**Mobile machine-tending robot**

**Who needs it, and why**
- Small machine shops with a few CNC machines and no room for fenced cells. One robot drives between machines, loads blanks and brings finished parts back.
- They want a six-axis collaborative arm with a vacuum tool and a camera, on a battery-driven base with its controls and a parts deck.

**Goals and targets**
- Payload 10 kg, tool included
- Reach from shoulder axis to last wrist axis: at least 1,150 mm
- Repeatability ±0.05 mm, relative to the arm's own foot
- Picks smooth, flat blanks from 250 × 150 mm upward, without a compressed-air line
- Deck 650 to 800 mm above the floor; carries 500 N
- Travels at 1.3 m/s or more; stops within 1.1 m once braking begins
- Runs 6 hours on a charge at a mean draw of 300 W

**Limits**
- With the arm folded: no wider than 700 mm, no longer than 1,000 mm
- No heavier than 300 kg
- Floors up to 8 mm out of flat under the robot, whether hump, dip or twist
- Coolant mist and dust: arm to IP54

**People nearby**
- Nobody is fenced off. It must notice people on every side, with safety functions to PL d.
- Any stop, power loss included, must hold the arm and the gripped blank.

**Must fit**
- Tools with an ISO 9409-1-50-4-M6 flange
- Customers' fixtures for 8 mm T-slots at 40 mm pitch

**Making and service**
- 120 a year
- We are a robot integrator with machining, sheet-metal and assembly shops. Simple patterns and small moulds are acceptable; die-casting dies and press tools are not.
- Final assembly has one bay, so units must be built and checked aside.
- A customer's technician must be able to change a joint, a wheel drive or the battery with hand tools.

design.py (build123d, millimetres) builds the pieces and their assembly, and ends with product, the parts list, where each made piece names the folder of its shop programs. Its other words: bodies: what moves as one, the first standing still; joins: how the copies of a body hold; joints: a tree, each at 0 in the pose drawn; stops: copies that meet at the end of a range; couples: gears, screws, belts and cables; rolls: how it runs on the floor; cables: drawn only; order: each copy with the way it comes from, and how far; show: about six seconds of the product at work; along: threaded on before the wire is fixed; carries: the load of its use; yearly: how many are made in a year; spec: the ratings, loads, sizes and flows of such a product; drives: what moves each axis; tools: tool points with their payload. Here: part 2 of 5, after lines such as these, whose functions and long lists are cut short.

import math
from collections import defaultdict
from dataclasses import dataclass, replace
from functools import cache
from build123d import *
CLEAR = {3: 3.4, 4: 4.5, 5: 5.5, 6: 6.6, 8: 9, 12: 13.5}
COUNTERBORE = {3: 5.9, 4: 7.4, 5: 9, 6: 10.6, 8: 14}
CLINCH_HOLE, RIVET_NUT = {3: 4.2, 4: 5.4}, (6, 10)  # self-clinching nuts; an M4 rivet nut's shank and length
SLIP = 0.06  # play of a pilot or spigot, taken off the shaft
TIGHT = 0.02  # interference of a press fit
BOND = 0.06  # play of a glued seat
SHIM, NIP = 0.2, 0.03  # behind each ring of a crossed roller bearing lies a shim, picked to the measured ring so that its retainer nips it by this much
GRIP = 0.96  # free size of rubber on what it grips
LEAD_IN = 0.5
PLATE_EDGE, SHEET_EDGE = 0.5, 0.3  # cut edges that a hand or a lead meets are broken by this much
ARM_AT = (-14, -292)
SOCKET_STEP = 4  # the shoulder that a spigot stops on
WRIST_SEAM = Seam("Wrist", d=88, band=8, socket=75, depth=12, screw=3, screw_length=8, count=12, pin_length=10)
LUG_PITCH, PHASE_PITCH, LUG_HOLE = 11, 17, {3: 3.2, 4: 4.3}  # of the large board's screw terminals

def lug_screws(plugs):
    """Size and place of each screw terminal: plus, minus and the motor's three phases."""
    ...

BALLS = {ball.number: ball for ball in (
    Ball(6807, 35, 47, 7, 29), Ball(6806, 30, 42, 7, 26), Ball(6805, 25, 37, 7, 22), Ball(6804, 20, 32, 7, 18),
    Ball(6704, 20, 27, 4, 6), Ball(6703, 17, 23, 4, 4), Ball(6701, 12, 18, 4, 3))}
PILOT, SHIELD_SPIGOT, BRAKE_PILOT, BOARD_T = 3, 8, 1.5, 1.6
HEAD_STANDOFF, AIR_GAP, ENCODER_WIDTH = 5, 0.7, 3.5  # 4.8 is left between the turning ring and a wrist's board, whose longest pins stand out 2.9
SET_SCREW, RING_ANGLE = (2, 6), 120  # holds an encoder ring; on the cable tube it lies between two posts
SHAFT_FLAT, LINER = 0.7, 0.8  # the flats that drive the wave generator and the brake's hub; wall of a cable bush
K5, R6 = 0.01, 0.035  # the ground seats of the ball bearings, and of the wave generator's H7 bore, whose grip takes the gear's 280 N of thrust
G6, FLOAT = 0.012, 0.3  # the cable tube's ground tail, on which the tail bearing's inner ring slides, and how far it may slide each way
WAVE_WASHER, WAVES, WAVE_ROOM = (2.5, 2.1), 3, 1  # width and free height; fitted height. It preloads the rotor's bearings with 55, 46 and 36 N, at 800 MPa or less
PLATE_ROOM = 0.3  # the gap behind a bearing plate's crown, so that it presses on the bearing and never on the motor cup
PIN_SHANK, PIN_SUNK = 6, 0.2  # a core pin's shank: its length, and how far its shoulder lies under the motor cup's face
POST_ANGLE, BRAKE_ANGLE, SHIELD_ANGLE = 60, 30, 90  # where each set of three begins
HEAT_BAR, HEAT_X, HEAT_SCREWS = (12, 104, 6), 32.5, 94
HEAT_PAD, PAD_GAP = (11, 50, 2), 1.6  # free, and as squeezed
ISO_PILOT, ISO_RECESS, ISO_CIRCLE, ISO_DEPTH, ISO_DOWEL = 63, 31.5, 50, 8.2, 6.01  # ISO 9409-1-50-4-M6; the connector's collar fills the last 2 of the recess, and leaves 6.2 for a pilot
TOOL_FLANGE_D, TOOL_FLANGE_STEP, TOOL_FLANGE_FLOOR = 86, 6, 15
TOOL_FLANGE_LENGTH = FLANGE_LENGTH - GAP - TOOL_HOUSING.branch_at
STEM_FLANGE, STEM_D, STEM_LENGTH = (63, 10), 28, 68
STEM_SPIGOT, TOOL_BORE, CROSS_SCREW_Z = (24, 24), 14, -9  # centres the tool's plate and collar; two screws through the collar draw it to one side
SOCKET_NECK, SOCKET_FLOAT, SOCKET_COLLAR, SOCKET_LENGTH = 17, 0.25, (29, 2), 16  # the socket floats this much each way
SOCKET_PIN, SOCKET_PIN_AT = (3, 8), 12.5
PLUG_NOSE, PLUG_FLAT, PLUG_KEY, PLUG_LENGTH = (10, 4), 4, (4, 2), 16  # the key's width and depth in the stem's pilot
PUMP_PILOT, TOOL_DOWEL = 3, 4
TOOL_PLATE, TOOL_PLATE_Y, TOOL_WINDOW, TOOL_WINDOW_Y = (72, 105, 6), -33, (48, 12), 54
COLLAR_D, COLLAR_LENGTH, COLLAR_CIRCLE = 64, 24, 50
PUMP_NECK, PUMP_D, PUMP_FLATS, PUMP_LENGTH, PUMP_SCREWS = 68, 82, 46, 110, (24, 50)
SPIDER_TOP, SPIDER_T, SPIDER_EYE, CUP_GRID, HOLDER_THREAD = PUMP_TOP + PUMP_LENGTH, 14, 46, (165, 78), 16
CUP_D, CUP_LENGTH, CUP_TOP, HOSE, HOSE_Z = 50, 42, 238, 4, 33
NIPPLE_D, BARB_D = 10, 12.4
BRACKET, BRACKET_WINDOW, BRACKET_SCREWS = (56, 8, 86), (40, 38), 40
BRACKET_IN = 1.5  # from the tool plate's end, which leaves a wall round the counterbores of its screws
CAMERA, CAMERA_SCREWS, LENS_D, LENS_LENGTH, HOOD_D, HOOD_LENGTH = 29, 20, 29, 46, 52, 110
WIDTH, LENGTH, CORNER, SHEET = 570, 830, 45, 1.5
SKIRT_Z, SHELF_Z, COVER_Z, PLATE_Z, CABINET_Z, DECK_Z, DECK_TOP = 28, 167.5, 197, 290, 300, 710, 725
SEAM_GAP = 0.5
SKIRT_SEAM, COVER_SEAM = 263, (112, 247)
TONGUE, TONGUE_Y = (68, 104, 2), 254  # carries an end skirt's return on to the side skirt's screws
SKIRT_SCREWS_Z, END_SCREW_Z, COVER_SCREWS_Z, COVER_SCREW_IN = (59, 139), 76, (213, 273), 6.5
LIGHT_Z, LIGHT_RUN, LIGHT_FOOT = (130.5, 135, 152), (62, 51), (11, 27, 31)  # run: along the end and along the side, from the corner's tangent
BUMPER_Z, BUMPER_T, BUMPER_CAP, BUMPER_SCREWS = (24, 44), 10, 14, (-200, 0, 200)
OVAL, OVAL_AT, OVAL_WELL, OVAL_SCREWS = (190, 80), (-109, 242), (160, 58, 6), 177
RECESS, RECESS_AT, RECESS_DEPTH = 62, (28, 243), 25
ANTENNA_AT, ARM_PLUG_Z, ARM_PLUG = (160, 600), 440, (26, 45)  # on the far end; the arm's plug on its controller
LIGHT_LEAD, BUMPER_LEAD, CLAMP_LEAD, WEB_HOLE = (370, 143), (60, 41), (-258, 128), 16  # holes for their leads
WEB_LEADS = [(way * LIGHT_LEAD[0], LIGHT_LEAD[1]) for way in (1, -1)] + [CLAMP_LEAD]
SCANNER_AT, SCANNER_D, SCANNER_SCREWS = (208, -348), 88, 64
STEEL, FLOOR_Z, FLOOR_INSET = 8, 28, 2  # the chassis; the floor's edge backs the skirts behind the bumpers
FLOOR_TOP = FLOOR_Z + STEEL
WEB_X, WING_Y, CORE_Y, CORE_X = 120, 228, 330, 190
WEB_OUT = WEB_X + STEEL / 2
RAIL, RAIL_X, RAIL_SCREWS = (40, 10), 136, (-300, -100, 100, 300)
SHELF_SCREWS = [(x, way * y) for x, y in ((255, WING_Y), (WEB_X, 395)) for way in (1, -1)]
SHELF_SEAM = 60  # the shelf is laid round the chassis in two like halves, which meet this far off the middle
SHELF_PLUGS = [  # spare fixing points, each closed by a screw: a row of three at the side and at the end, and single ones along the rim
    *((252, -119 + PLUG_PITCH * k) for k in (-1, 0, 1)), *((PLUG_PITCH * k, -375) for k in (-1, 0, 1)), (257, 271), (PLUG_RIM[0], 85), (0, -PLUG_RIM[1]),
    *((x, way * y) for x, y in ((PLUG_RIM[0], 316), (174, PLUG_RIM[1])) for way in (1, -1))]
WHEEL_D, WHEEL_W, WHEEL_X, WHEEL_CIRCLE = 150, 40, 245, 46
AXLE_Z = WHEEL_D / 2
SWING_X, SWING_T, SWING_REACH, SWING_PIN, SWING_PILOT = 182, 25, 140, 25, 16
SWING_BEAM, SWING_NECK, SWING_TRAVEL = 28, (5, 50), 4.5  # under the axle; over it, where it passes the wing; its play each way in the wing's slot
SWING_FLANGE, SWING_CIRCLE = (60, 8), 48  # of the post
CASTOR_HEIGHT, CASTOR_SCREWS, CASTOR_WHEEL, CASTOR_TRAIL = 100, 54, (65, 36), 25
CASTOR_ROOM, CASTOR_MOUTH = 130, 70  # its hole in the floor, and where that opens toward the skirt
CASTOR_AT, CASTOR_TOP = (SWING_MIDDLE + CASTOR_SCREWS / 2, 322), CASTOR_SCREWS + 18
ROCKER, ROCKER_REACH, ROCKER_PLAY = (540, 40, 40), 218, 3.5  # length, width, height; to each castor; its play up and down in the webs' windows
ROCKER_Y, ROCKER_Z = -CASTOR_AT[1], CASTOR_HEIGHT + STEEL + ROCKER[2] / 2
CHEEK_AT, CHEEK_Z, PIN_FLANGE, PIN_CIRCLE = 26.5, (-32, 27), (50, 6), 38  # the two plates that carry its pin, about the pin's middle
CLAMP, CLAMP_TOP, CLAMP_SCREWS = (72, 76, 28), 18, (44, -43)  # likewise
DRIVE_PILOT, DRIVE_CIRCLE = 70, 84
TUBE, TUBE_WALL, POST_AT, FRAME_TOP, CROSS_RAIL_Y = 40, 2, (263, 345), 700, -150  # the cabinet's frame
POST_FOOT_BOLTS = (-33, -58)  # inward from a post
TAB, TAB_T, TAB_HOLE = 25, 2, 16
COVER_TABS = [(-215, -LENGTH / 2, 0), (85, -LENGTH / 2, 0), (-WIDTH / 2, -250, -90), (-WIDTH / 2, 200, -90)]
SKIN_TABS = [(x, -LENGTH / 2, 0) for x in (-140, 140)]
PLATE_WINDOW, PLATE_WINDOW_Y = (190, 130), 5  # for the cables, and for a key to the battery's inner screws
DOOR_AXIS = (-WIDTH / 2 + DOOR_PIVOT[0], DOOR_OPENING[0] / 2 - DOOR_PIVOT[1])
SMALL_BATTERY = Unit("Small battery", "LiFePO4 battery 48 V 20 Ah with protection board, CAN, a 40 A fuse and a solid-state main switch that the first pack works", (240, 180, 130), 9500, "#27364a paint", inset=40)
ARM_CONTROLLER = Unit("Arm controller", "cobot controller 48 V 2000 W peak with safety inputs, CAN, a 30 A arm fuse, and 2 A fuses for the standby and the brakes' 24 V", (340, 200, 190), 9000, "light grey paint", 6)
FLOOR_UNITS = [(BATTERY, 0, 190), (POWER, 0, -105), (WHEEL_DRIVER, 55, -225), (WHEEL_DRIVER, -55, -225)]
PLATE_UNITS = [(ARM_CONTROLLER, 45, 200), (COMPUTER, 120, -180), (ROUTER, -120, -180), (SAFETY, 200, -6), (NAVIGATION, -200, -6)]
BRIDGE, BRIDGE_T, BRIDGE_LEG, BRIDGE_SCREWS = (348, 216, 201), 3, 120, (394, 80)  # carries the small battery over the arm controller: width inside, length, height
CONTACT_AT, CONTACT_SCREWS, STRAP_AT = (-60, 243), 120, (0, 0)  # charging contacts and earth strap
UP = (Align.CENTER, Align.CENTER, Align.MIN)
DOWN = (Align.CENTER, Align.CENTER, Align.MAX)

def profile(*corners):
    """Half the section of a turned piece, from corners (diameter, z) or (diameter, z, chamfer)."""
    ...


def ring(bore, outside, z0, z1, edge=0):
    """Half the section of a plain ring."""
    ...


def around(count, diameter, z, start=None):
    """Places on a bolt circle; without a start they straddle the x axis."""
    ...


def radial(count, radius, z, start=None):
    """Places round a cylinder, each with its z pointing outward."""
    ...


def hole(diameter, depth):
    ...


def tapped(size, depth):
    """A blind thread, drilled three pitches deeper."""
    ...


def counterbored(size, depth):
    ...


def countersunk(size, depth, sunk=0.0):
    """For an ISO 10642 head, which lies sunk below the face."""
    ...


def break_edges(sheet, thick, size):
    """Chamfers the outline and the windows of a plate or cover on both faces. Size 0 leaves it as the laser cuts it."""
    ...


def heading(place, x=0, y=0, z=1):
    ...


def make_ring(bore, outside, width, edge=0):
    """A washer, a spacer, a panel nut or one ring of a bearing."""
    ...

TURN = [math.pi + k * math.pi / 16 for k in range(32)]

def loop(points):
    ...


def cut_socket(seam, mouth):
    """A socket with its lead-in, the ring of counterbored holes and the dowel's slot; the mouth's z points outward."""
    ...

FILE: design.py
def make_inner_retainer(c):
    """Clamps the crossed roller bearing's inner ring, and centres the flexspline in it on a ground pilot."""
    front, shoulder, back, bore = c.boss_end, c.roller_end + SHIM - NIP, c.roller_end + 3, c.tube[0] + 1
    with BuildPart() as retainer:
        revolve(profile(
            (bore, front, 0.3), (c.roller[0], front, LEAD_IN), (c.roller[0], shoulder), (c.roller[0] + 6, shoulder), (c.roller[0] + 6, back, LEAD_IN),
            (c.flex[1], back, 0.3), (c.flex[1], c.gear_at), (bore, c.gear_at)), Axis.Z)
        size, _, count, circle = c.flex_bolts
        with Locations(around(count, circle, c.gear_at)):
            hole(CLEAR[size], c.gear_at - front)
    return retainer.part


def make_outer_retainer(c):
    _, seat, width = c.seal
    with BuildPart() as retainer:
        revolve(profile((seat, 0, LEAD_IN), (c.bore - 0.2, 0, 0.3), (c.bore - 0.2, c.retainer, 0.3), (seat - 3, c.retainer), (seat - 3, width), (seat, width)), Axis.Z)
        size, _, count, circle = c.bolts
        with Locations([place * Rot(X=180) for place in around(count, circle, 0)]):
            counterbored(size, c.retainer)
    return retainer.part


def make_gear_case(c):
    """Seats the crossed roller bearing's outer ring at the front and the circular spline at the rear."""
    shoulder, floor, end, bore = c.roller_end + SHIM - NIP, c.spline_at - c.case_floor, c.spline_at + PILOT, c.flex[0] + 3
    with BuildPart() as case:
        revolve(profile(
            (c.roller[1], c.retainer, LEAD_IN), (c.bore - SLIP, c.retainer, 0.3), (c.bore - SLIP, c.ledge_at, LEAD_IN), (c.cup_d, c.ledge_at), (c.cup_d, end, LEAD_IN), (c.spline[0], end, LEAD_IN),
            (c.spline[0], c.spline_at), (bore, c.spline_at), (bore, floor), (c.case_recess, floor), (c.case_recess, shoulder), (c.roller[1], shoulder)), Axis.Z)
        for (size, _, count, circle), z0, z1 in ((c.bolts, c.retainer, c.ledge_at), (c.spline_bolts, floor, c.spline_at)):
            with Locations(around(count, circle, z1)):
                hole(CLEAR[size], z1 - z0)
            with Locations((circle / 2, 0, z1)):
                hole(c.dowel + TIGHT, z1 - z0)
    return case.part


def make_motor_cup(c):
    """The front bearing goes in from the gear's side, and is nipped between the shoulder and the bearing plate."""
    front, recess, seat, stator, ball = c.gear_end - PILOT, c.gear_end + c.plate + PLATE_ROOM, c.front_at + c.front.width, c.stator[0], c.front
    with BuildPart() as cup:
        revolve(profile(
            (c.spline[0], front, LEAD_IN), (c.cup_d, front, LEAD_IN), (c.cup_d, c.cup_end, 0.3), (stator, c.cup_end, LEAD_IN), (stator, c.stack_at), (stator - 1.5, c.stack_at), (stator - 1.5, c.floor_end),
            (ball.rim, c.floor_end), (ball.rim, seat), (ball.outside, seat), (ball.outside, recess, LEAD_IN), (c.plate_d + 0.3, recess), (c.plate_d + 0.3, c.gear_end), (c.spline[0], c.gear_end)), Axis.Z)
        size, _, count, circle = c.spline_bolts
        with Locations(around(count, circle, c.floor_end)):
            hole(size, c.cup_floor)
        with Locations(Pos(circle / 2, 0, c.gear_end) * Rot(X=180)):  # blind: the diamond pin's shank is caught between its floor and the circular spline
            hole(c.pin[2] - TIGHT, PIN_SHANK + PIN_SUNK)
        with Locations(radial(3, c.cup_d / 2, c.cup_end - 4.6, SHIELD_ANGLE)):
            countersunk(3, 4, 0.15)
    return cup.part


def make_bearing_plate(c):
    """A curved spring washer, drawn as it sits: the circular spline presses on its rim, and its crown holds the front bearing's outer ring on its shoulder against the gear's thrust."""
    with BuildPart() as plate:
        with BuildSketch(Plane.XZ):
            with Locations((0, c.plate - c.bow[0] - c.bow_radius)):
                Circle(c.bow_radius + c.bow[0])
                Circle(c.bow_radius, mode=Mode.SUBTRACT)
        extrude(amount=c.plate_d, both=True)
        revolve(ring(c.front.rim, c.plate_d, -1, c.plate + 1), Axis.Z, mode=Mode.INTERSECT)
    return plate.part


def make_rear_shield(c):
    """Seats the rear bearing and its wave washer, centres the brake, and lets the motor's lead out."""
    spigot, seat, rim, bore = c.stator[0] - SLIP, c.shield_at + c.rear.width + WAVE_ROOM, c.brake_at + BRAKE_PILOT, c.rear.outside - 6
    with BuildPart() as shield:
        revolve(profile(
            (c.rear.outside, c.shield_at, LEAD_IN), (spigot, c.shield_at, LEAD_IN), (spigot, c.cup_end), (c.cup_d, c.cup_end), (c.cup_d, rim, 0.3),
            (c.brake[0], rim, 0.3), (c.brake[0], c.brake_at), (bore, c.brake_at), (bore, seat), (c.rear.outside, seat)), Axis.Z)
        with Locations((c.lead_circle / 2, 0, rim)):
            hole(c.lead_hole, rim - c.shield_at)
        with Locations(around(3, c.post_circle, c.brake_at, BRAKE_ANGLE)):
            hole(3, c.brake_at - c.shield_at)
        with Locations(radial(3, c.stator[0] / 2, c.cup_end - 4.6, SHIELD_ANGLE)):
            tapped(3, 6.5)
    return shield.part


def shaft_flats(c):
    """Height over the axis, from and to."""
    return (c.nose_flat - SLIP / 2, c.wave_end - c.wave_width, c.wave_end), (c.flat - SLIP / 2, c.brake_at + 1, c.shaft_end)


def chord(x, z0, z1, mode=Mode.ADD):
    """The flat of a shaft, or of the bore that it drives."""
    with Locations((x, 0, z0)):
        Box(SHAFT_FLAT + 0.3, 10, z1 - z0, align=(Align.MIN, Align.CENTER, Align.MIN), mode=mode)


def make_rotor_shaft(c):
    """The front bearing's inner ring is held between a shoulder and the wave generator's hub; the tail bearing is pressed into the rear end."""
    front, first, second, tail = c.wave_end - c.wave_width, c.front.bore + K5, c.rear.bore + K5, c.tail.outside - K5
    nose, journal, seat, rotor_end, shoulder = c.nose + R6, c.journal - SLIP, c.rotor_bore - BOND, c.stack_at + c.stator[3], c.front_at + c.front.width
    with BuildPart() as shaft:
        revolve(profile(
            (c.shaft_bore, front), (nose, front, LEAD_IN), (nose, c.front_at), (first, c.front_at + LEAD_IN), (first, shoulder), (c.front.land, shoulder), (c.front.land, c.stack_at - 2),
            (seat + 3, c.stack_at - 2), (seat + 3, c.stack_at), (seat, c.stack_at), (seat, rotor_end), (c.rear.land, rotor_end + 1.5), (c.rear.land, c.shield_at), (second, c.shield_at),
            (second, c.brake_at + 1, 0.2), (journal, c.brake_at + 1), (journal, c.shaft_end, LEAD_IN), (tail, c.shaft_end, 0.3), (tail, c.tail_at), (c.shaft_bore, c.tail_at)), Axis.Z)
        for flat in shaft_flats(c):
            chord(*flat, Mode.SUBTRACT)
    return shaft.part


def make_cable_tube(c):
    """Both ends are ground between centres: one is pressed into the output flange, the other carries the tail bearing and the output's encoder ring."""
    (outside, bore), root, tail, shoulder = c.tube, c.tail.bore + TIGHT, c.tail.bore - G6, c.tail_at - FLOAT
    with BuildPart() as tube:
        revolve(profile(
            (bore, c.flange_floor, 0.3), (root, c.flange_floor, 0.3), (root, c.boss_end), (outside, c.boss_end),
            (outside, shoulder), (tail, shoulder), (tail, c.tube_end, 0.3), (bore, c.tube_end, 0.3)), Axis.Z)
    return tube.part


def make_circular_spline(c):
    with BuildPart() as spline:
        revolve(ring(c.flex[0] + 0.2, c.spline[0] - 0.02, c.spline_at, c.gear_end, LEAD_IN), Axis.Z)
        size, _, count, circle = c.spline_bolts
        with Locations(around(count, circle, c.gear_end)):
            hole(CLEAR[size], c.spline[1])
        with Locations((circle / 2, 0, c.gear_end)):
            hole(c.dowel + TIGHT, c.spline[1])
    return spline.part


def make_flexspline(c):
    cup, boss, length = c.flex
    floor, end, bore = c.gear_at + 3.5, c.gear_end - 1, c.tube[0] + 1
    with BuildPart() as flexspline:
        revolve(profile(
            (bore, c.gear_at), (boss - 0.02, c.gear_at, 0.4), (boss - 0.02, floor), (cup, floor, LEAD_IN), (cup, end), (cup - 1.6, end), (cup - 1.6, floor + 1),
            (boss, floor + 1), (boss, c.gear_at + length), (bore, c.gear_at + length)), Axis.Z)
        size, _, count, circle = c.flex_bolts
        with Locations(around(count, circle, c.gear_at + length)):
            hole(size, length)
    return flexspline.part


def make_wave_generator(c):
    cam, front, hub = c.flex[0] - 1.8, c.wave_end - c.wave_width, c.front.land
    with BuildPart() as generator:
        revolve(profile((c.nose, front, 0.3), (cam, front, 0.3), (cam, c.wave_end, 0.3), (hub, c.wave_end), (hub, c.front_at), (c.nose, c.front_at, 0.3)), Axis.Z)
        chord(c.nose_flat, front, c.wave_end)
    return generator.part


def make_shaft_seal(c):
    shaft, outside, width = c.seal[0], c.seal[1] + 0.3, c.seal[2]  # ISO 6194: the rubber case is oversize
    with BuildPart() as seal:
        revolve(profile((shaft + 2, 0), (outside, 0), (outside, width, 0.4), (outside - 3, width), (outside - 3, 1.2), (shaft + 4, 1.2), (shaft + 3, width - 0.5), (shaft, width - 0.8), (shaft, width - 1.5)), Axis.Z)
    return seal.part


def make_bearing_ring(bore, outside, width, which, share=0.5):
    """The rings part at this share of the section."""
    split_at = bore + (outside - bore) * share
    return make_ring(bore, split_at, width, 0.3) if which == "inner" else make_ring(split_at + 0.2, outside, width, 0.3)


def make_ball_ring(number, which):
    """Seals and balls are drawn with the outer ring, the balls as one round hoop that runs in the inner ring's groove"""
    ball = BALLS[number]
    pitch, size = (ball.bore + ball.outside) / 2, (ball.outside - ball.bore) / 4
    with BuildPart() as race:
        add(make_bearing_ring(ball.bore, ball.outside, ball.width, which, 0.32))
        with Locations((0, 0, ball.width / 2)):
            if which == "outer":
                Torus(pitch / 2, size / 2)
            else:
                Torus(pitch / 2, size / 2 + 0.1, mode=Mode.SUBTRACT)
    return race.part


def make_rotor(c):
    return make_ring(c.rotor_bore, c.stator[1] - 1.4, c.stator[3], 0.3)


def make_shim(c, which):
    bore, outside = (c.roller[0] + 0.1, c.roller[0] + 6) if which == "inner" else (c.case_recess, c.roller[1] - 0.1)
    return make_ring(bore, outside, SHIM)


def make_wave_washer(c):
    width, thick, outside = WAVE_WASHER[0], c.washer, c.rear.outside / 2 - 0.25
    rise = WAVE_ROOM + 0.2 - thick
    rims = [loop([Vector(r * math.cos(a), r * math.sin(a), rise * math.sin(WAVES * a / 2) ** 2) for a in TURN]).edge() for r in (outside - width, outside)]
    with BuildPart() as washer:
        add(Solid.extrude(Face.make_surface_from_curves(*rims), (0, 0, thick)))
    return washer.part


def ring_screw(radius):
    """A place on the axis of an encoder ring's set screw."""
    return radial(1, radius, ENCODER_WIDTH / 2, 0)[0]


def make_encoder_ring(c, output=False):
    """A magnet track on a hub with a set screw. The output's has a lip over the cable tube's end, and a sleeve that reaches to the tail bearing."""
    bore, outside, top = c.tail.bore if output else c.journal, c.post_circle - 12, ENCODER_WIDTH
    with BuildPart() as encoder:
        if output:
            hub, sleeve = bore + 1.8, c.shaft_end + FLOAT - c.ring_at
            revolve(profile(
                (bore, sleeve, 0.2), (hub, sleeve), (hub, 0), (outside, 0, 0.2), (outside, top, 0.2), (hub, top), (hub, top + 1), (c.tube[1], top + 1, 0.6), (c.tube[1], top), (bore, top)), Axis.Z)
        else:
            revolve(ring(bore, outside, 0, top, 0.2), Axis.Z)
        with Locations(ring_screw(outside / 2)):
            hole(SET_SCREW[0], (outside - bore) / 2 + 1)
    return encoder.part


def make_stator(c):
    outside, bore, length, stack = c.stator
    z0, z1, z2, z3 = c.stator_at, c.stack_at, c.stack_at + stack, c.stator_at + length
    with BuildPart() as stator:
        revolve(profile(
            (bore + 3, z0, 1.5), (outside - 5, z0, 1.5), (outside - 5, z1), (outside - BOND, z1, 0.3), (outside - BOND, z2), (outside - 5, z2),
            (outside - 5, z3, 1.5), (bore + 3, z3, 1.5), (bore + 3, z2), (bore, z2), (bore, z1), (bore + 3, z1)), Axis.Z)
    return stator.part


def make_brake(c):
    """Magnet body, springs and armature round the friction disc, with a groove where the motor's lead passes."""
    outside, length = c.brake[0] - 0.04, c.brake[1]
    hub, disc = c.journal + 8, c.post_circle - 8
    with BuildPart() as brake:
        revolve(profile((hub, 0), (outside, 0, LEAD_IN), (outside, length, LEAD_IN), (hub, length), (hub, 5.1), (disc, 5.1), (disc, 1.9), (hub, 1.9)), Axis.Z)
        with Locations(around(3, c.post_circle, length, BRAKE_ANGLE)):
            hole(CLEAR[3], length)
            hole(COUNTERBORE[3], length - 10)
        with Locations(around(3, c.post_circle, length, POST_ANGLE)):
            hole(3, 7)
        with BuildSketch():
            with Locations((c.lead_circle / 2 + 5, 0)):
                SlotCenterToCenter(10, c.lead_hole)
        extrude(amount=length, mode=Mode.SUBTRACT)
    return brake.part


def brake_square(c, play=0.0):
    with BuildSketch() as square:
        Circle((c.journal + 7 + play) / 2)
        Rectangle(c.journal + 3 + play, c.journal + 3 + play, mode=Mode.INTERSECT)
    return square.sketch


def make_brake_hub(c):
    """Driven by the shaft's flat, between its shoulder and the motor's encoder ring."""
    with BuildPart() as hub:
        extrude(Pos(Z=1) * brake_square(c), amount=c.brake[1] - 0.5)
        Cylinder(c.journal / 2, c.brake[1] + 1, align=UP, mode=Mode.SUBTRACT)
        chord(c.flat, 1, c.brake[1] + 0.5)
    return hub.part


def make_brake_disc(c):
    """It slides on the hub's square, and so finds its own place between the brake's faces."""
    with BuildPart() as friction:
        revolve(ring(0, c.post_circle - 9, 2, 5), Axis.Z)
        extrude(brake_square(c, 0.08), amount=5, mode=Mode.SUBTRACT)
    return friction.part


def make_read_head(c):
    with BuildPart() as head:
        revolve(ring(c.shaft_bore + 4, c.post_circle + 8, 0, BOARD_T), Axis.Z)
        with Locations(around(3, c.post_circle, BOARD_T, POST_ANGLE)):
            hole(3.2, BOARD_T)
    return head.part


def make_driver_board(c):
    with BuildPart() as board:
        revolve(ring(c.board[1], c.board[0], 0, BOARD_T), Axis.Z)
        split(bisect_by=Plane.YZ.offset(c.board[2]), keep=Keep.BOTTOM)
        with Locations(around(3, c.post_circle, BOARD_T, POST_ANGLE)):
            hole(3.2, BOARD_T)
        for size, (x, y) in lug_screws(c.plugs):
            with Locations((x, y, BOARD_T)):
                hole(LUG_HOLE[size], BOARD_T)
    return board.part


def make_board_grommet(c):
    """Lines the board's bore, with a lip on each face; z = 0 is the board's underside."""
    seat, bore, top = c.board[1] / GRIP, c.board[1] - 2 * c.grommet, BOARD_T + 1
    with BuildPart() as grommet:
        revolve(profile((bore, -1, 0.3), (seat + 0.6, -1, 0.6), (seat + 0.6, 0), (seat, 0), (seat, BOARD_T), (seat + 3, BOARD_T), (seat + 3, top), (bore, top, 0.5)), Axis.Z)
    return grommet.part


def make_heat_bar():
    with BuildPart() as bar:
        Box(*HEAT_BAR, align=UP)
        with Locations((0, 0, HEAT_BAR[2])), GridLocations(0, HEAT_SCREWS, 1, 2):
            hole(CLEAR[4], HEAT_BAR[2])
    return bar.part


def make_heat_pad():
    with BuildPart() as pad:
        Box(*HEAT_PAD, align=UP)
    return pad.part


# ================================================================ tool
def make_tool_flange():
    """Its face is z = 0. ISO 9409-1-50-4-M6: four M6 and a 6 H7 dowel hole on 50, recess 31.5 H7, outside 63."""
    seam, top = WRIST_SEAM, TOOL_FLANGE_LENGTH
    hollow, bore = seam.socket - 2 * SOCKET_STEP, SOCKET_NECK + 2 * SOCKET_FLOAT
    with BuildPart() as flange:
        revolve(profile(
            (ISO_RECESS, 0, LEAD_IN), (ISO_PILOT, 0, LEAD_IN), (ISO_PILOT, TOOL_FLANGE_STEP), (TOOL_FLANGE_D, TOOL_FLANGE_STEP, 1), (TOOL_FLANGE_D, top - seam.band), (seam.lip, top - seam.band), (seam.lip, top),
            (hollow, top), (hollow, TOOL_FLANGE_FLOOR), (bore, TOOL_FLANGE_FLOOR), (bore, ISO_DEPTH), (ISO_RECESS, ISO_DEPTH)), Axis.Z)
        cut_socket(seam, Pos(Z=top))
        with Locations([place * Rot(X=180) for place in around(4, ISO_CIRCLE, 0)]):
            tapped(6, 10)
        with Locations(Pos(0, ISO_CIRCLE / 2) * Rot(X=180)):
            hole(ISO_DOWEL, ISO_DEPTH)
        with Locations((SOCKET_PIN_AT, 0, TOOL_FLANGE_FLOOR)):
            hole(SOCKET_PIN[0] - TIGHT, TOOL_FLANGE_FLOOR - ISO_DEPTH)
    return flange.part


SOCKET_SHOULDER = TOOL_FLANGE_FLOOR - ISO_DEPTH + 0.1


def plug_nose(play=0.0):
    """Round, with a flat toward +x."""
    with BuildSketch() as nose:
        Circle((PLUG_NOSE[0] + play) / 2)
        split(bisect_by=Plane.YZ.offset(PLUG_FLAT + play / 2), keep=Keep.BOTTOM)
    return nose.sketch


def make_tool_socket():
    """Its collar lies on the floor of the flange's recess, z = 0, and is slotted for the dowel there. Its nut stops on the neck, and so leaves it free."""
    collar, thick = SOCKET_COLLAR
    with BuildPart() as socket:
        revolve(profile(
            (0, thick), (collar, thick, 0.3), (collar, 0), (SOCKET_NECK, 0), (SOCKET_NECK, -SOCKET_SHOULDER), (16, -SOCKET_SHOULDER), (16, -SOCKET_LENGTH, LEAD_IN), (0, -SOCKET_LENGTH)), Axis.Z)
        extrude(Pos(Z=thick) * plug_nose(0.1), amount=-PLUG_NOSE[1] - 0.5, mode=Mode.SUBTRACT)
        chamfer(socket.faces().sort_by(Axis.Z)[-1].inner_wires()[0].edges(), LEAD_IN)
        with BuildSketch():
            with Locations((SOCKET_PIN_AT + 2, 0)):
                SlotCenterToCenter(4, SOCKET_PIN[0] + 2 * SOCKET_FLOAT)
        extrude(amount=thick, mode=Mode.SUBTRACT)
    return socket.part


STEM_PILOT = 6


def make_tool_plug():
    """z = 0 is the stem's top, in whose slot its key lies."""
    body, (key, depth) = TOOL_BORE - BOND, PLUG_KEY
    with BuildPart() as plug:
        revolve(profile((0, 0), (body, 0), (body, -PLUG_LENGTH, LEAD_IN), (0, -PLUG_LENGTH)), Axis.Z)
        Box(TOOL_BORE, key - SLIP, depth, align=(Align.MIN, Align.CENTER, Align.MAX))
        extrude(plug_nose(), amount=PLUG_NOSE[1])
        chamfer(plug.faces().sort_by(Axis.Z)[-1].edges(), LEAD_IN)
    return plug.part


def cross_screws(radius, top):
    """Two places, a quarter turn apart, below the collar's top."""
    return radial(4, radius, top + CROSS_SCREW_Z, -90)[:2]

def make_stem():
    outside, thick = STEM_FLANGE
    pilot, spigot, end = ISO_RECESS - SLIP, STEM_SPIGOT[0] - SLIP, -STEM_LENGTH - STEM_SPIGOT[1]
    with BuildPart() as stem:
        revolve(profile(
            (TOOL_BORE, STEM_PILOT), (pilot, STEM_PILOT, LEAD_IN), (pilot, 0), (outside, 0, LEAD_IN), (outside, -thick, 1), (STEM_D, -thick), (STEM_D, -STEM_LENGTH),
            (spigot, -STEM_LENGTH), (spigot, end, LEAD_IN), (TOOL_BORE, end)), Axis.Z)
        with Locations([place * Rot(X=180) for place in around(4, ISO_CIRCLE, -thick)]):
            counterbored(6, thick)
        with Locations((0, ISO_CIRCLE / 2)):
            hole(6 - TIGHT, thick)
        with Locations((0, 0, STEM_PILOT)):
            Box(ISO_RECESS / 2, *PLUG_KEY, align=(Align.MIN, Align.CENTER, Align.MAX), mode=Mode.SUBTRACT)
        with Locations(cross_screws(STEM_SPIGOT[0] / 2, -STEM_LENGTH - TOOL_PLATE[2])):
            hole(5, (STEM_SPIGOT[0] - TOOL_BORE) / 2 + 1)
    return stem.part


BRACKET_Y = TOOL_PLATE_Y + TOOL_PLATE[1] - BRACKET_IN - BRACKET[1] / 2


def make_tool_plate(edge=PLATE_EDGE):
    """Its top is z = 0."""
    width, length, thick = TOOL_PLATE
    with BuildPart() as plate:
        with BuildSketch():
            with Locations((0, TOOL_PLATE_Y + length / 2)):
                RectangleRounded(width, length, 3)
            with Locations((0, TOOL_WINDOW_Y)):
                SlotOverall(*TOOL_WINDOW, mode=Mode.SUBTRACT)
        extrude(amount=-thick)
        break_edges(plate, thick, edge)
        hole(STEM_SPIGOT[0], thick)
        with Locations((0, COLLAR_CIRCLE / 2)):
            hole(TOOL_DOWEL + TIGHT, thick)
        with Locations(around(4, COLLAR_CIRCLE, 0), [(way * BRACKET_SCREWS / 2, BRACKET_Y) for way in (1, -1)]):
            counterbored(4, thick)
    return plate.part


def make_collar():
    with BuildPart() as collar:
        revolve(ring(STEM_SPIGOT[0], COLLAR_D, -COLLAR_LENGTH, 0, LEAD_IN), Axis.Z)
        with Locations(around(4, COLLAR_CIRCLE, 0)):
            hole(CLEAR[4], COLLAR_LENGTH)
        with Locations((0, COLLAR_CIRCLE / 2)):
            hole(TOOL_DOWEL - TIGHT, COLLAR_LENGTH)
        with Locations(cross_screws(COLLAR_D / 2, 0)):
            countersunk(5, (COLLAR_D - STEM_SPIGOT[0]) / 2 + 1, 0.5)
    return collar.part


PUMP_FEET = [Pos(x * PUMP_SCREWS[0] / 2, y * PUMP_SCREWS[1] / 2, -PUMP_LENGTH) * Rot(X=180) for x in (1, -1) for y in (1, -1)]


def make_vacuum_generator():
    with BuildPart() as pump:
        revolve(profile((0, 0), (PUMP_NECK, 0, 1), (PUMP_NECK + 2, -18), (PUMP_D, -45), (PUMP_D, -PUMP_LENGTH + 14), (PUMP_D - 12, -PUMP_LENGTH), (0, -PUMP_LENGTH)), Axis.Z)
        with BuildSketch(Plane.XZ):
            Polygon((PUMP_FLATS / 2, -PUMP_LENGTH), (PUMP_D, -PUMP_LENGTH), (PUMP_D, -16), (PUMP_NECK / 2, -16), (PUMP_FLATS / 2, -24), align=None)
            with Locations((PUMP_FLATS / 2, 18 - PUMP_LENGTH)):
                Rectangle(2, 3)
            mirror(about=Plane.YZ)
        extrude(amount=PUMP_D, both=True, mode=Mode.SUBTRACT)
        with Locations([(way * PUMP_FLATS / 2, 0, 18 - PUMP_LENGTH) for way in (1, -1)]):  # the seam between its two shells
            Box(1, 0.6, PUMP_LENGTH - 18 - 24, align=UP, mode=Mode.SUBTRACT)
        with Locations(around(4, COLLAR_CIRCLE, 0), PUMP_FEET):
            hole(4, 10)
        with Locations((0, COLLAR_CIRCLE / 2)):
            hole(TOOL_DOWEL + TIGHT, 7)
        pilot, low = STEM_SPIGOT[0] - SLIP, -PUMP_LENGTH - PUMP_PILOT  # one at each end
        revolve(profile((0, PUMP_PILOT), (pilot, PUMP_PILOT, LEAD_IN), (pilot, low, LEAD_IN), (0, low)), Axis.Z)
    return pump.part


CUPS = [(x * CUP_GRID[0] / 2, y * CUP_GRID[1] / 2) for x in (1, -1) for y in (1, -1)]


def make_cup_frame():
    """Its top is z = 0."""
    with BuildPart() as frame:
        with BuildSketch() as outline:
            RectangleRounded(PUMP_FLATS, 68, 8)
            for x, y in CUPS:
                add(SlotCenterPoint((x * 0.6, y * 0.7), (x, y), 20, mode=Mode.PRIVATE))
            with Locations(CUPS):
                Circle(SPIDER_EYE / 2)
        extrude(amount=-SPIDER_T)
        chamfer(frame.faces().sort_by(Axis.Z)[0].outer_wire().edges(), 3)
        with Locations(CUPS):
            hole(HOLDER_THREAD + 0.6, SPIDER_T)
        hole(STEM_SPIGOT[0] + 0.3, PUMP_PILOT + 1)
        with Locations([Pos(Z=PUMP_LENGTH - SPIDER_T) * place for place in PUMP_FEET]):
            counterbored(4, SPIDER_T)
    return frame.part


NIPPLE = SPIDER_TOP - CUP_TOP


def make_cup_holder():
    """Swivel holder, whose hose leaves toward -x; it stands on the frame at z = 0."""
    with BuildPart() as holder:
        revolve(profile(
            (5, NIPPLE - 10), (NIPPLE_D, NIPPLE - 10), (BARB_D, NIPPLE - 6), (BARB_D, NIPPLE - 5), (NIPPLE_D, NIPPLE - 5), (NIPPLE_D, NIPPLE), (HOLDER_THREAD, NIPPLE), (HOLDER_THREAD, 0),
            (38, 0), (38, 6, 1), (31, 8), (30, 14), (22, 17), (20, 24), (12, 27), (11, 38, 2), (0, 38), (0, HOSE_Z + 2.5), (5, HOSE_Z + 2.5)), Axis.Z)
        with Locations(Pos(Z=HOSE_Z) * Rot(Y=90)):
            hole(HOSE, 8)
    return holder.part


def make_holder_nut():
    with BuildPart() as nut:
        revolve(profile((HOLDER_THREAD, 0), (34, 0), (33, -3), (22, -8), (20, NIPPLE + SPIDER_T), (HOLDER_THREAD, NIPPLE + SPIDER_T)), Axis.Z)
    return nut.part


def make_cup():
    with BuildPart() as cup:
        with BuildSketch(Plane.XZ):
            with BuildLine():
                r, end, neck, barb = CUP_D / 2, -CUP_LENGTH, GRIP * NIPPLE_D / 2, BARB_D / 2
                Polyline((8.5, 0), (neck, 0), (neck, -5), (barb, -5), (barb, -6), (neck, -10), (neck, -18), (10, -24), (r - 3, -30), (r - 6, -35), (r - 1.5, end), (r, end), (r, end + 2), (r - 3.5, -35), (r, -31), (r, -28.5))
                ThreePointArc((r, -28.5), (12, -17), (8.5, 0))
            make_face()
        revolve(axis=Axis.Z)
    return cup.part


CAMERA_Z = -BRACKET[2] + CAMERA / 2


def make_camera_bracket(edge=PLATE_EDGE):
    """Its top is z = 0."""
    width, thick, height = BRACKET
    with BuildPart() as bracket:
        with BuildSketch(Plane.XZ):
            with Locations((0, -height / 2)):
                Rectangle(width, height)
            with Locations((0, -14 - BRACKET_WINDOW[1] / 2)):
                RectangleRounded(*BRACKET_WINDOW, 4, mode=Mode.SUBTRACT)
            with Locations([(way * CAMERA_SCREWS / 2, CAMERA_Z) for way in (1, -1)]):
                Circle(CLEAR[3] / 2, mode=Mode.SUBTRACT)
        extrude(amount=thick / 2, both=True)
        break_edges(bracket, thick, edge)
        with GridLocations(BRACKET_SCREWS, 0, 2, 1):
            tapped(4, 9.5)
    return bracket.part


CAMERA_FEET = [Pos(way * CAMERA_SCREWS / 2, -CAMERA / 2) * Rot(X=90) for way in (1, -1)]


def make_camera():
    with BuildPart() as camera:
        Box(CAMERA, CAMERA, CAMERA)
        chamfer(camera.edges().filter_by(Axis.Z), 1)
        with Locations(CAMERA_FEET):
            hole(3, 5)
        with Locations(Pos(Z=-CAMERA / 2) * Rot(X=180)):
            hole(25.4, 5)  # C-mount, 1 inch x 32
    return camera.part


def make_lens():
    with BuildPart() as lens:
        revolve(profile(
            (0, 4), (25.4, 4), (25.4, 0), (27, 0), (27, -8), (LENS_D + 1, -8), (LENS_D + 1, -18), (27, -18), (27, -22), (LENS_D + 1, -22), (LENS_D + 1, -34), (LENS_D, -34),
            (LENS_D, -LENS_LENGTH), (18, -LENS_LENGTH), (18, -LENS_LENGTH - 6, LEAD_IN), (0, -LENS_LENGTH - 6)), Axis.Z)
    return lens.part


def make_lens_hood():
    """It hangs below the cups, so it is soft: it folds against the work under a few newtons."""
    with BuildPart() as hood:
        revolve(profile((18 * GRIP, 0, 0.3), (22, 0), (22, -7), (HOOD_D, -HOOD_LENGTH), (HOOD_D - 1.6, -HOOD_LENGTH), (20.4, -7), (18 * GRIP, -7)), Axis.Z)
    return hood.part


# ================================================================ chassis; each plate lies about z = 0
HALF_TURN = (Rot(), Rot(Z=180))
QUARTERS = [(x, y) for x in (1, -1) for y in (1, -1)]
SKIRT_IN = (WIDTH / 2 - SHEET, LENGTH / 2 - SHEET)


def unit_holes(units, size):
    return [(x + dx, y + dy) for unit, x, y in units if unit.screw == size for dx, dy in unit.holes]


def castor_place(x, y):
    return Pos(x * (CASTOR_AT[0] if y > 0 else ROCKER_REACH), y * CASTOR_AT[1])


def make_floor(edge=PLATE_EDGE):
    with BuildPart() as floor:
        with BuildSketch():
            RectangleRounded(WIDTH - 2 * FLOOR_INSET, LENGTH - 2 * FLOOR_INSET, CORNER - FLOOR_INSET)
            with Locations([castor_place(x, y) * HALF_TURN[x < 0] for x, y in QUARTERS]):
                Circle(CASTOR_ROOM / 2, mode=Mode.SUBTRACT)
                Rectangle(CASTOR_ROOM, CASTOR_MOUTH, align=(Align.MIN, Align.CENTER), mode=Mode.SUBTRACT)
            with Locations([(x, way * LENGTH / 2) for x in BUMPER_SCREWS for way in (1, -1)]):  # clears the heads of the bumpers' screws
                Circle(8, mode=Mode.SUBTRACT)
            with GridLocations(2 * (WEB_OUT + 108), 0, 2, 1):
                RectangleRounded(200, WHEEL_D + 20, 10, mode=Mode.SUBTRACT)
            for size, places in ((4, unit_holes(FLOOR_UNITS, 4) + [STRAP_AT]), (6, unit_holes(FLOOR_UNITS, 6))):
                with Locations(places):
                    Circle(size / 2, mode=Mode.SUBTRACT)
        extrude(amount=STEEL / 2, both=True)
        break_edges(floor, STEEL, edge)
    return floor.part


CLAMP_HOLES = [Pos(way * CLAMP_SCREWS[0] / 2, CLAMP_SCREWS[1]) for way in (1, -1)]


def make_web():
    """Its x runs along the base, and its y is the height above the floor."""
    end, top = SKIRT_IN[1], PLATE_Z - RAIL[1]
    with BuildPart() as web:
        with BuildSketch():
            Polygon((-end, FLOOR_TOP), (end, FLOOR_TOP), (end, SHELF_Z), (CORE_Y, SHELF_Z), (CORE_Y, top), (-CORE_Y, top), (-CORE_Y, SHELF_Z), (-end, SHELF_Z), align=None)
            for y, z, width, height in ((0, FLOOR_TOP, 80, 170), (110, 215, 170, 80), (-280, 215, 56, 80), (280, 215, 56, 80)):
                with Locations((y, z)):
                    RectangleRounded(width, height, 10, mode=Mode.SUBTRACT)
            post, rocker = Pos(SWING_REACH, AXLE_Z), Pos(ROCKER_Y, ROCKER_Z)
            with Locations(rocker):  # its edges are the cross rocker's stops
                RectangleRounded(ROCKER[1] + 12, ROCKER[2] + 2 * ROCKER_PLAY, 4, mode=Mode.SUBTRACT)
            threads = [post * place for place in around(4, SWING_CIRCLE, 0)] + [rocker * place for place in CLAMP_HOLES]
            for d, places in ((SWING_PILOT + 0.3, [post]), (6, threads), (WEB_HOLE, WEB_LEADS)):
                with Locations(places):
                    Circle(d / 2, mode=Mode.SUBTRACT)
        extrude(amount=STEEL / 2, both=True)
        with Locations([Pos(way * end, END_SCREW_Z) * Rot(Y=way * 90) for way in (1, -1)], [Pos(y, SHELF_Z) * Rot(X=-90) for x, y in SHELF_SCREWS if x == WEB_X]):
            tapped(4, 8)
    return web.part


def make_wing(slotted=False):
    """Its x runs outward, and its y is the height above the floor. The slot's edges are the swing arm's stops."""
    end, top = SKIRT_IN[0] - TONGUE[2], PLATE_Z - RAIL[1]
    with BuildPart() as wing:
        with BuildSketch():
            Polygon((WEB_OUT, FLOOR_TOP), (end, FLOOR_TOP), (end, SHELF_Z), (CORE_X, SHELF_Z), (CORE_X, top), (WEB_OUT, top), align=None)
            if slotted:
                with Locations((end, AXLE_Z + sum(SWING_NECK) / 2)):
                    RectangleRounded(2 * (end - SWING_X + 5), SWING_NECK[1] - SWING_NECK[0] + 2 * SWING_TRAVEL, 4, mode=Mode.SUBTRACT)
        extrude(amount=STEEL / 2, both=True)
        with Locations([Pos(end, z) * Rot(Y=90) for z in SKIRT_SCREWS_Z], Pos(SHELF_SCREWS[0][0], SHELF_Z) * Rot(X=-90)):
            tapped(4, 8)
    return wing.part


def make_cheek():
    """Spans the webs beside the cross rocker; its origin is the pin's axis."""
    low, high = CHEEK_Z
    with BuildPart() as cheek:
        with BuildSketch():
            with Locations((0, (low + high) / 2)):
                Rectangle(2 * WEB_X - STEEL, high - low)
            Circle(SWING_PIN / 2, mode=Mode.SUBTRACT)
            with PolarLocations(PIN_CIRCLE / 2, 2):
                Circle(5 / 2, mode=Mode.SUBTRACT)
        extrude(amount=STEEL / 2, both=True)
    return cheek.part


def make_castor_pad():
    """Lies between a castor and its swing arm or the cross rocker."""
    with BuildPart() as pad:
        with BuildSketch():
            RectangleRounded(CASTOR_TOP, CASTOR_TOP, 8)
            with GridLocations(CASTOR_SCREWS, CASTOR_SCREWS, 2, 2):
                Circle(CLEAR[6] / 2, mode=Mode.SUBTRACT)
        extrude(amount=STEEL / 2, both=True)
    return pad.part


def make_rail():
    with BuildPart() as rail:
        with BuildSketch():
            Rectangle(RAIL[0], 2 * CORE_Y)
            with Locations([(0, y) for y in RAIL_SCREWS]):
                Circle(8 / 2, mode=Mode.SUBTRACT)
        extrude(amount=RAIL[1] / 2, both=True)
    return rail.part


def on_wall(x, y, turn, z):
    """A place on a cover's inner face, its y pointing inward."""
    return Pos(x, y, z) * Rot(Z=turn) * Pos(0, SHEET)


COVER_POSTS = [(COVER_SEAM[0] + COVER_SCREW_IN, -LENGTH / 2, 0), (WIDTH / 2, -COVER_SEAM[1] - COVER_SCREW_IN, 90)]
POST_FEET = [(x * (POST_AT[0] + inward), y * POST_AT[1]) for x, y in QUARTERS for inward in POST_FOOT_BOLTS]
BRIDGE_FEET = [(PLATE_UNITS[0][1] + x * BRIDGE_SCREWS[0] / 2, PLATE_UNITS[0][2] + y * BRIDGE_SCREWS[1] / 2) for x, y in QUARTERS]
SCANNER_HOLES = [Pos(SCANNER_AT[0] + x * SCANNER_SCREWS / 2, SCANNER_AT[1] + y * SCANNER_SCREWS / 2) for x, y in QUARTERS]


def make_top_plate(edge=PLATE_EDGE):
    thick = CABINET_Z - PLATE_Z
    under = lambda tabs: [turn * on_wall(*tab, 0) * Pos(0, TAB_HOLE) for turn in HALF_TURN for tab in tabs]
    with BuildPart() as plate:
        with BuildSketch():
            RectangleRounded(WIDTH + 2, LENGTH + 2, CORNER + 1)
            with Locations((0, PLATE_WINDOW_Y)):
                RectangleRounded(*PLATE_WINDOW, 15, mode=Mode.SUBTRACT)
            with Locations((0, 200)):  # lightening
                RectangleRounded(200, 170, 15, mode=Mode.SUBTRACT)
            for size, places in ((CLEAR[4], under(COVER_TABS)), (4, under(COVER_POSTS + SKIN_TABS) + unit_holes(PLATE_UNITS, 4)), (5, [DOOR_AXIS]), (6, unit_holes(PLATE_UNITS, 6) + BRIDGE_FEET), (8, POST_FEET)):
                with Locations(places):
                    Circle(size / 2, mode=Mode.SUBTRACT)
        extrude(amount=thick / 2, both=True)
        break_edges(plate, thick, edge)
        with Locations([(way * RAIL_X, y, thick / 2) for way in (1, -1) for y in RAIL_SCREWS]):
            countersunk(8, thick)
        with Locations([turn * place * Pos(Z=thick / 2) for turn in HALF_TURN for place in SCANNER_HOLES]):
            countersunk(4, thick)
    return plate.part


def make_unit(unit):
    width, length, height = unit.size
    with BuildPart() as box:
        Box(width, length, height, align=UP)
        fillet(box.edges().group_by(Axis.Z)[-1].filter_by(Axis.X), 4)
        Box(width, length + 28, 3, align=UP)
        with Locations([(x, y, 3) for x, y in unit.holes]):
            hole(CLEAR[unit.screw], 3)
    return box.part


ARM_SOCKET = Pos(ARM_AT[0] - PLATE_UNITS[0][1], -ARM_CONTROLLER.size[1] / 2, ARM_PLUG_Z - CABINET_Z) * Rot(X=90)


def make_arm_controller():
    with BuildPart() as controller:
        add(make_unit(ARM_CONTROLLER))
        with Locations(ARM_SOCKET):
            Cylinder(23 / 2, 10, align=UP)  # M23 x 1
    return controller.part


def make_arm_plug():
    """Ends the arm's harness; it passes the holes in deck and adapter, so the arm lifts off whole."""
    d, length = ARM_PLUG
    with BuildPart() as plug:
        revolve(profile((23, 0), (d, 0), (d, 20, 1), (d - 4, 20), (d - 4, length, 2), (0, length), (0, 11), (23, 11)), Axis.Z)
    return plug.part


def make_battery_bridge():
    """Folded sheet that stands on z = 0; its legs are narrower than its top, and so clear the fan's lead."""
    (inside, length, height), t, foot = BRIDGE, BRIDGE_T, BRIDGE_SCREWS[0] / 2
    half = inside / 2
    right = [(half, height - t), (half, 0), (foot + 16, 0), (foot + 16, t), (half + t, t), (half + t, height)]
    with BuildPart() as bridge:
        with BuildSketch(Plane.XZ) as section:
            Polygon(*right, *[(-x, z) for x, z in reversed(right)], align=None)
            for x, z, radius in ((half, 0, 2 * t), (half + t, t, t), (half, height - t, t), (half + t, height, 2 * t)):
                for way in (1, -1):
                    fillet(section.vertices().sort_by_distance((way * x, z, 0))[0], radius)
        extrude(amount=BRIDGE_LEG / 2, both=True)
        with Locations((0, 0, height)):
            Box(inside - 20, length, t, align=DOWN)
        with Locations([(x, y, height) for x, y in SMALL_BATTERY.holes]):
            hole(CLINCH_HOLE[4], t)
        with Locations((0, 0, t)), GridLocations(*BRIDGE_SCREWS, 2, 2):
            hole(CLEAR[6], t)
    return bridge.part


def make_antenna():
    with BuildPart() as antenna:
        revolve(profile((0, 9), (54, 9, 4), (54, 0), (16, 0), (16, -PANEL_THREAD, LEAD_IN), (0, -PANEL_THREAD)), Axis.Z)
    return antenna.part


def make_earth_strap():
    with BuildPart() as strap:
        with BuildSketch(Plane.YZ):
            Polygon((10, 0), (-10, 0), (-40, 2 - FLOOR_Z), (-40, -FLOOR_Z), (-9, -2), (10, -2), align=None)
        extrude(amount=10, both=True)
        hole(CLEAR[4], 2)
    return strap.part


# ================================================================ running gear; all but the tread is hidden
def make_swing_arm(edge=PLATE_EDGE):
    """Its x runs along the base and its y up, from the wheel's axis; its inner face is z = 0."""
    (neck, top), sole, nose = SWING_NECK, CASTOR_HEIGHT + STEEL - AXLE_Z, CASTOR_AT[1] + CASTOR_TOP / 2
    with BuildPart() as arm:
        with BuildSketch() as outline:
            Circle(top)
            Polygon(
                (0, -SWING_BEAM), (SWING_REACH + 25, -SWING_BEAM), (WING_Y - 25, neck), (WING_Y + 22, neck), (WING_Y + 45, sole),
                (nose, sole), (nose, top), (0, top), align=None)
            fillet([v for v in outline.vertices() if 1 < v.X < nose - 1 and v.Y < top - 1], 15)
            Circle(DRIVE_PILOT / 2, mode=Mode.SUBTRACT)
            with Locations((SWING_REACH, 0)):
                Circle((SWING_PIN + 3) / 2, mode=Mode.SUBTRACT)
            with PolarLocations(DRIVE_CIRCLE / 2, 6):
                Circle(CLEAR[5] / 2, mode=Mode.SUBTRACT)
        extrude(amount=SWING_T)
        break_edges(arm, SWING_T, edge)
        with Locations([Pos(CASTOR_AT[1] + way * CASTOR_SCREWS / 2, top, SWING_T / 2) * Rot(X=-90) for way in (1, -1)]):
            hole(CLEAR[6], top - sole)
    return arm.part


SWING_COLLAR = SWING_X - 2 - WEB_OUT
SWING_END = SWING_COLLAR + SWING_T + 4.2


def make_swing_post():
    journal, (flange, thick) = SWING_PIN - 0.07, SWING_FLANGE
    with BuildPart() as post:
        revolve(profile(
            (0, -7), (SWING_PILOT, -7, LEAD_IN), (SWING_PILOT, 0), (flange, 0, LEAD_IN), (flange, thick, LEAD_IN), (35, thick), (35, SWING_COLLAR, LEAD_IN),
            (journal, SWING_COLLAR), (journal, SWING_END, LEAD_IN), (0, SWING_END)), Axis.Z)
        with Locations(around(4, SWING_CIRCLE, thick)):
            hole(CLEAR[6], thick)
        with Locations((0, 0, SWING_END)):
            tapped(6, 15)
    return post.part


def make_cross_rocker():
    """Its z is the pin's axis, and its y points up. Each castor is turned by 45 degrees, so that two of its screws pass through the bar."""
    length, width, height = ROCKER
    with BuildPart() as rocker:
        Box(length, height, width)
        with Locations((0, 0, width / 2)):
            hole(SWING_PIN + 3, width)
        chamfer(rocker.edges().filter_by(GeomType.CIRCLE), LEAD_IN)
        with Locations([Pos(x * ROCKER_REACH + y * CASTOR_SCREWS / math.sqrt(2), height / 2) * Rot(X=-90) for x, y in QUARTERS]):
            hole(CLEAR[6], height)
    return rocker.part


def make_rocker_pin():
    """Its flange lies on the near cheek, z = 0."""
    journal, (flange, thick), end = SWING_PIN - 0.07, PIN_FLANGE, -2 * CHEEK_AT - STEEL - 1
    with BuildPart() as pin:
        revolve(profile((0, end), (journal, end, 1), (journal, 0), (flange, 0, LEAD_IN), (flange, thick, LEAD_IN), (0, thick)), Axis.Z)
        with Locations(around(2, PIN_CIRCLE, thick, 0)):
            hole(CLEAR[5], thick)
    return pin.part


def make_rocker_clamp():
    """It straddles the rocker from below, and is drawn with its jaws open; z points outward from the web."""
    (width, height, thick), jaws = CLAMP, ROCKER[1] + 0.6
    with BuildPart() as clamp:
        with BuildSketch():
            with Locations((0, CLAMP_TOP - height / 2)):
                RectangleRounded(width, height, 5)
            RectangleRounded(jaws, ROCKER[2] + 2 * ROCKER_PLAY + 4, 1, mode=Mode.SUBTRACT)
        extrude(amount=thick)
        with Locations([place * Pos(Z=thick) for place in CLAMP_HOLES]):
            counterbored(6, thick)
    return clamp.part


HUB_AT = WHEEL_X - WHEEL_W / 2 - SWING_X


def make_wheel_drive():
    """Servo, brake and planetary gearbox; z points outward from its mounting flange."""
    with BuildPart() as drive:
        revolve(profile((0, -45), (70, -45, 1), (70, -8), (96, -8), (96, 0), (DRIVE_PILOT - SLIP, 0), (DRIVE_PILOT - SLIP, SWING_T, LEAD_IN), (40.1, SWING_T), (40.1, 0), (0, 0)), Axis.Z)
        with BuildSketch(Plane.XY.offset(-45)):
            RectangleRounded(60, 60, 8)
        extrude(amount=-122)
        with Locations(around(6, DRIVE_CIRCLE, 0, 0)):
            hole(5, 8)
    return drive.part


def make_drive_output():
    with BuildPart() as output:
        revolve(profile((0, 0.1), (40, 0.1), (40, SWING_T + 0.1), (60, SWING_T + 0.1), (60, HUB_AT), (30, HUB_AT), (30, HUB_AT + 4, LEAD_IN), (0, HUB_AT + 4)), Axis.Z)
        with Locations(around(6, WHEEL_CIRCLE, HUB_AT)):
            hole(6, 12)
    return output.part


def make_wheel_hub():
    with BuildPart() as hub:
        revolve(profile((30.06, 0, LEAD_IN), (WHEEL_D - 24, 0), (WHEEL_D - 24, WHEEL_W), (WHEEL_D - 36, WHEEL_W), (WHEEL_D - 40, 8), (30.06, 8)), Axis.Z)
        with Locations(around(6, WHEEL_CIRCLE, 8)):
            hole(CLEAR[6], 8)
    return hub.part


def make_wheel_tread():
    with BuildPart() as tread:
        revolve(ring(WHEEL_D - 24, WHEEL_D, 0, WHEEL_W), Axis.Z)
        fillet(tread.edges().filter_by(GeomType.CIRCLE).sort_by(SortBy.RADIUS)[-2:], 4)
    return tread.part


CASTOR_AXLE = Pos(0, -CASTOR_TRAIL, CASTOR_WHEEL[0] / 2 - CASTOR_HEIGHT) * Rot(Y=90)


def make_castor_top():
    with BuildPart() as top:
        with BuildSketch():
            RectangleRounded(CASTOR_TOP, CASTOR_TOP, 8)
        extrude(amount=-8)
        revolve(profile((0, -8), (58, -8), (58, -15), (20, -15), (20, -24.2), (30, -24.2), (30, -27), (0, -27)), Axis.Z)
        with GridLocations(CASTOR_SCREWS, CASTOR_SCREWS, 2, 2):
            hole(6, 8)
    return top.part


def make_castor_fork():
    inside, axle = CASTOR_WHEEL[1] / 2 + 0.2, CASTOR_AXLE.position
    with BuildPart() as fork:
        revolve(ring(20.1, 60, -24.1, -15.1), Axis.Z)
        for x in (inside, -inside - 3):
            with BuildSketch(Plane.YZ.offset(x)):
                Polygon((-20, -24), (axle.Y - 12, axle.Z), (axle.Y - 6, axle.Z - 10), (axle.Y + 8, axle.Z - 10), (20, -24), align=None)
            extrude(amount=3)
        with Locations(CASTOR_AXLE):
            Cylinder(5, 2 * inside + 10)
    return fork.part


def make_castor_wheel():
    with BuildPart() as wheel:
        revolve(ring(10.1, CASTOR_WHEEL[0], -CASTOR_WHEEL[1] / 2, CASTOR_WHEEL[1] / 2), Axis.Z)
        fillet(wheel.edges().filter_by(GeomType.CIRCLE).sort_by(SortBy.RADIUS)[-2:], 4)
    return wheel.part


# ================================================================ covers; they stand at their heights, about the base's middle
CORNER_AT = (WIDTH / 2 - CORNER, CORNER - LENGTH / 2)


def wrap(x0, x1, y0, y1, z0, z1, inset=0.0, thick=SHEET):
    """The part of the body's outline, as a wall, that lies in a box."""
    with BuildPart() as wall:
        with BuildSketch(Plane.XY.offset(z0)):
            for step, mode in ((inset, Mode.ADD), (inset + thick, Mode.SUBTRACT)):
                RectangleRounded(WIDTH - 2 * step, LENGTH - 2 * step, CORNER - step, mode=mode)
            Polygon((x0, y0), (x1, y0), (x1, y1), (x0, y1), align=None, mode=Mode.INTERSECT)
        extrude(amount=z1 - z0)
    return wall.part


def on_end(x, z, out=0.0):
    """A place on the panel end, its z pointing outward and its y up."""
    return Pos(x, -LENGTH / 2 - out, z) * Rot(X=90)


def on_side(y, z, out=0.0):
    """A place on the side opposite the door, its z pointing outward and its y up."""
    return Pos(WIDTH / 2 + out, y, z) * Location(Plane.YZ)


def light_window(play=0.0, short=0.0):
    """The cut-out that wraps the corner at +x, -y: a strip with a foot at each end."""
    foot, low, top = LIGHT_Z[0] + play, LIGHT_Z[1] + play, LIGHT_Z[2] - play
    with BuildPart() as window:
        with Locations((*CORNER_AT, low)):
            Box(CORNER + 5, CORNER + 5, top - low, align=(Align.MIN, Align.MAX, Align.MIN))
        for place, way, run in ((on_end(CORNER_AT[0], 0, 5), -1, LIGHT_RUN[0]), (on_side(CORNER_AT[1], 0, 5), 1, LIGHT_RUN[1])):
            points = [(0, low), (run - LIGHT_FOOT[2] + play, low), (run - LIGHT_FOOT[1] + play, foot), (run - LIGHT_FOOT[0] - short, foot), (run - short, top), (0, top)]
            extrude(Face(Wire.make_polygon([(place * Pos(way * s, z)).position for s, z in points])), amount=15, dir=heading(place, z=-1))
    return window.part


def make_end_skirt(edge=SHEET_EDGE):
    with BuildPart() as skirt:
        add(wrap(-WIDTH, WIDTH, -LENGTH, -SKIRT_SEAM - SEAM_GAP / 2, SKIRT_Z, SHELF_Z))
        add([light_window(), light_window().mirror(Plane.YZ)], mode=Mode.SUBTRACT)
        break_edges(skirt, SHEET, edge)
        with Locations([on_end(way * WEB_X, END_SCREW_Z) for way in (1, -1)], [on_end(x, sum(BUMPER_Z) / 2) for x in BUMPER_SCREWS], on_end(*BUMPER_LEAD)):
            hole(CLEAR[4], SHEET)
    return skirt.part


def make_side_skirt(edge=SHEET_EDGE):
    with BuildPart() as skirt:
        add(wrap(0, WIDTH, -SKIRT_SEAM + SEAM_GAP / 2, SKIRT_SEAM - SEAM_GAP / 2, SKIRT_Z, SHELF_Z))
        break_edges(skirt, SHEET, edge)
        with Locations([on_side(way * WING_Y, z) for way in (1, -1) for z in SKIRT_SCREWS_Z]):
            hole(CLEAR[4], SHEET)
    return skirt.part


def make_skirt_tongue():
    """Its x runs from the wing's screws toward the nearer end of the base"""
    length, height, thick = TONGUE
    with BuildPart() as tongue:
        with BuildSketch():
            with Locations((TONGUE_Y - WING_Y, 0)):
                RectangleRounded(length, height, 4)
            with GridLocations(0, SKIRT_SCREWS_Z[1] - SKIRT_SCREWS_Z[0], 1, 2):
                Circle(5.5 / 2, mode=Mode.SUBTRACT)
        extrude(amount=thick / 2, both=True)
    return tongue.part


def make_light_lens(hand=1):
    with BuildPart() as lens:
        add(wrap(0, WIDTH, -LENGTH, 0, SKIRT_Z, SHELF_Z) & light_window(0.25, 2))
        add(wrap(CORNER_AT[0] - LIGHT_RUN[0] - 4, WIDTH, -LENGTH, CORNER_AT[1] + LIGHT_RUN[1] + 4, LIGHT_Z[0] - 4, LIGHT_Z[2] + 4, SHEET, 2))
        if hand < 0:
            mirror(about=Plane.YZ, mode=Mode.REPLACE)
    return lens.part


def make_light_strip():
    run = min(LIGHT_RUN) - 5
    with BuildPart() as strip:
        add(Pos(-CORNER_AT[0], -CORNER_AT[1]) * wrap(CORNER_AT[0] - run, WIDTH, -LENGTH, CORNER_AT[1] + run, -5, 5, SHEET + 2, 2))
    return strip.part


def make_bumper():
    with BuildPart() as bumper:
        add(wrap(-WIDTH, WIDTH, -LENGTH, -SKIRT_SEAM - BUMPER_CAP, *BUMPER_Z, -BUMPER_T, BUMPER_T))
        outer = [e for e in bumper.edges() if abs(e.center().X) > WIDTH / 2 + BUMPER_T - 0.1 or e.center().Y < -LENGTH / 2 - BUMPER_T + 0.1 or (e.geom_type == GeomType.CIRCLE and e.radius > CORNER + 1)]
        fillet([e for e in outer if e.bounding_box().size.Z < 1], 7)
        with Locations([on_end(x, sum(BUMPER_Z) / 2) * Rot(X=180) for x in BUMPER_SCREWS]):
            hole(4, 6.5)
    return bumper.part


def make_bumper_cap():
    with BuildPart() as cap:
        Box(BUMPER_T + 1, BUMPER_CAP, BUMPER_Z[1] - BUMPER_Z[0] + 1)
        chamfer(cap.edges().filter_by(Axis.Y), 1.5)
    return cap.part


def make_shelf(edge=SHEET_EDGE):
    """Half the floor of the scanner slit."""
    with BuildPart() as shelf:
        with BuildSketch():
            RectangleRounded(WIDTH, LENGTH, CORNER)
            for way in (1, -1):
                with Locations((way * SHELF_SEAM + SEAM_GAP / 2, way * LENGTH / 2)):
                    Rectangle(WIDTH, LENGTH, align=(Align.MAX, Align.CENTER), mode=Mode.SUBTRACT)
            Rectangle(2 * WEB_OUT + 4, 2 * CORE_Y + 1, mode=Mode.SUBTRACT)
            with GridLocations(0, 2 * WING_Y, 1, 2):
                Rectangle(2 * CORE_X + 2, STEEL + 2, mode=Mode.SUBTRACT)
            for d, places in ((CLEAR[4], SHELF_SCREWS), (CLINCH_HOLE[3], SHELF_PLUGS)):
                with Locations(places):
                    Circle(d / 2, mode=Mode.SUBTRACT)
        extrude(amount=SHEET / 2, both=True)
        break_edges(shelf, SHEET, edge)
    return shelf.part


def make_long_cover(panel, edge=SHEET_EDGE):
    """From the panel end round the corner and along the door side; the one at the far end has the charging contacts."""
    with BuildPart() as cover:
        add(wrap(-WIDTH, COVER_SEAM[0] - SEAM_GAP / 2, -LENGTH, COVER_SEAM[1] - SEAM_GAP / 2, COVER_Z, PLATE_Z))
        with BuildSketch(Plane(on_end(0, 0))):
            if panel:
                with Locations(OVAL_AT):
                    SlotOverall(OVAL_WELL[0] + 7, OVAL_WELL[1] + 7)
                    with GridLocations(OVAL_SCREWS, 0, 2, 1):
                        Circle(CLINCH_HOLE[3] / 2)
                with Locations(RECESS_AT):
                    Rectangle(RECESS, RECESS)
            else:
                with Locations(CONTACT_AT):
                    Circle(8)
                    with GridLocations(CONTACT_SCREWS, 0, 2, 1):
                        Circle(CLEAR[4] / 2)
        extrude(amount=-SHEET, mode=Mode.SUBTRACT)
        break_edges(cover, SHEET, edge)
    return cover.part
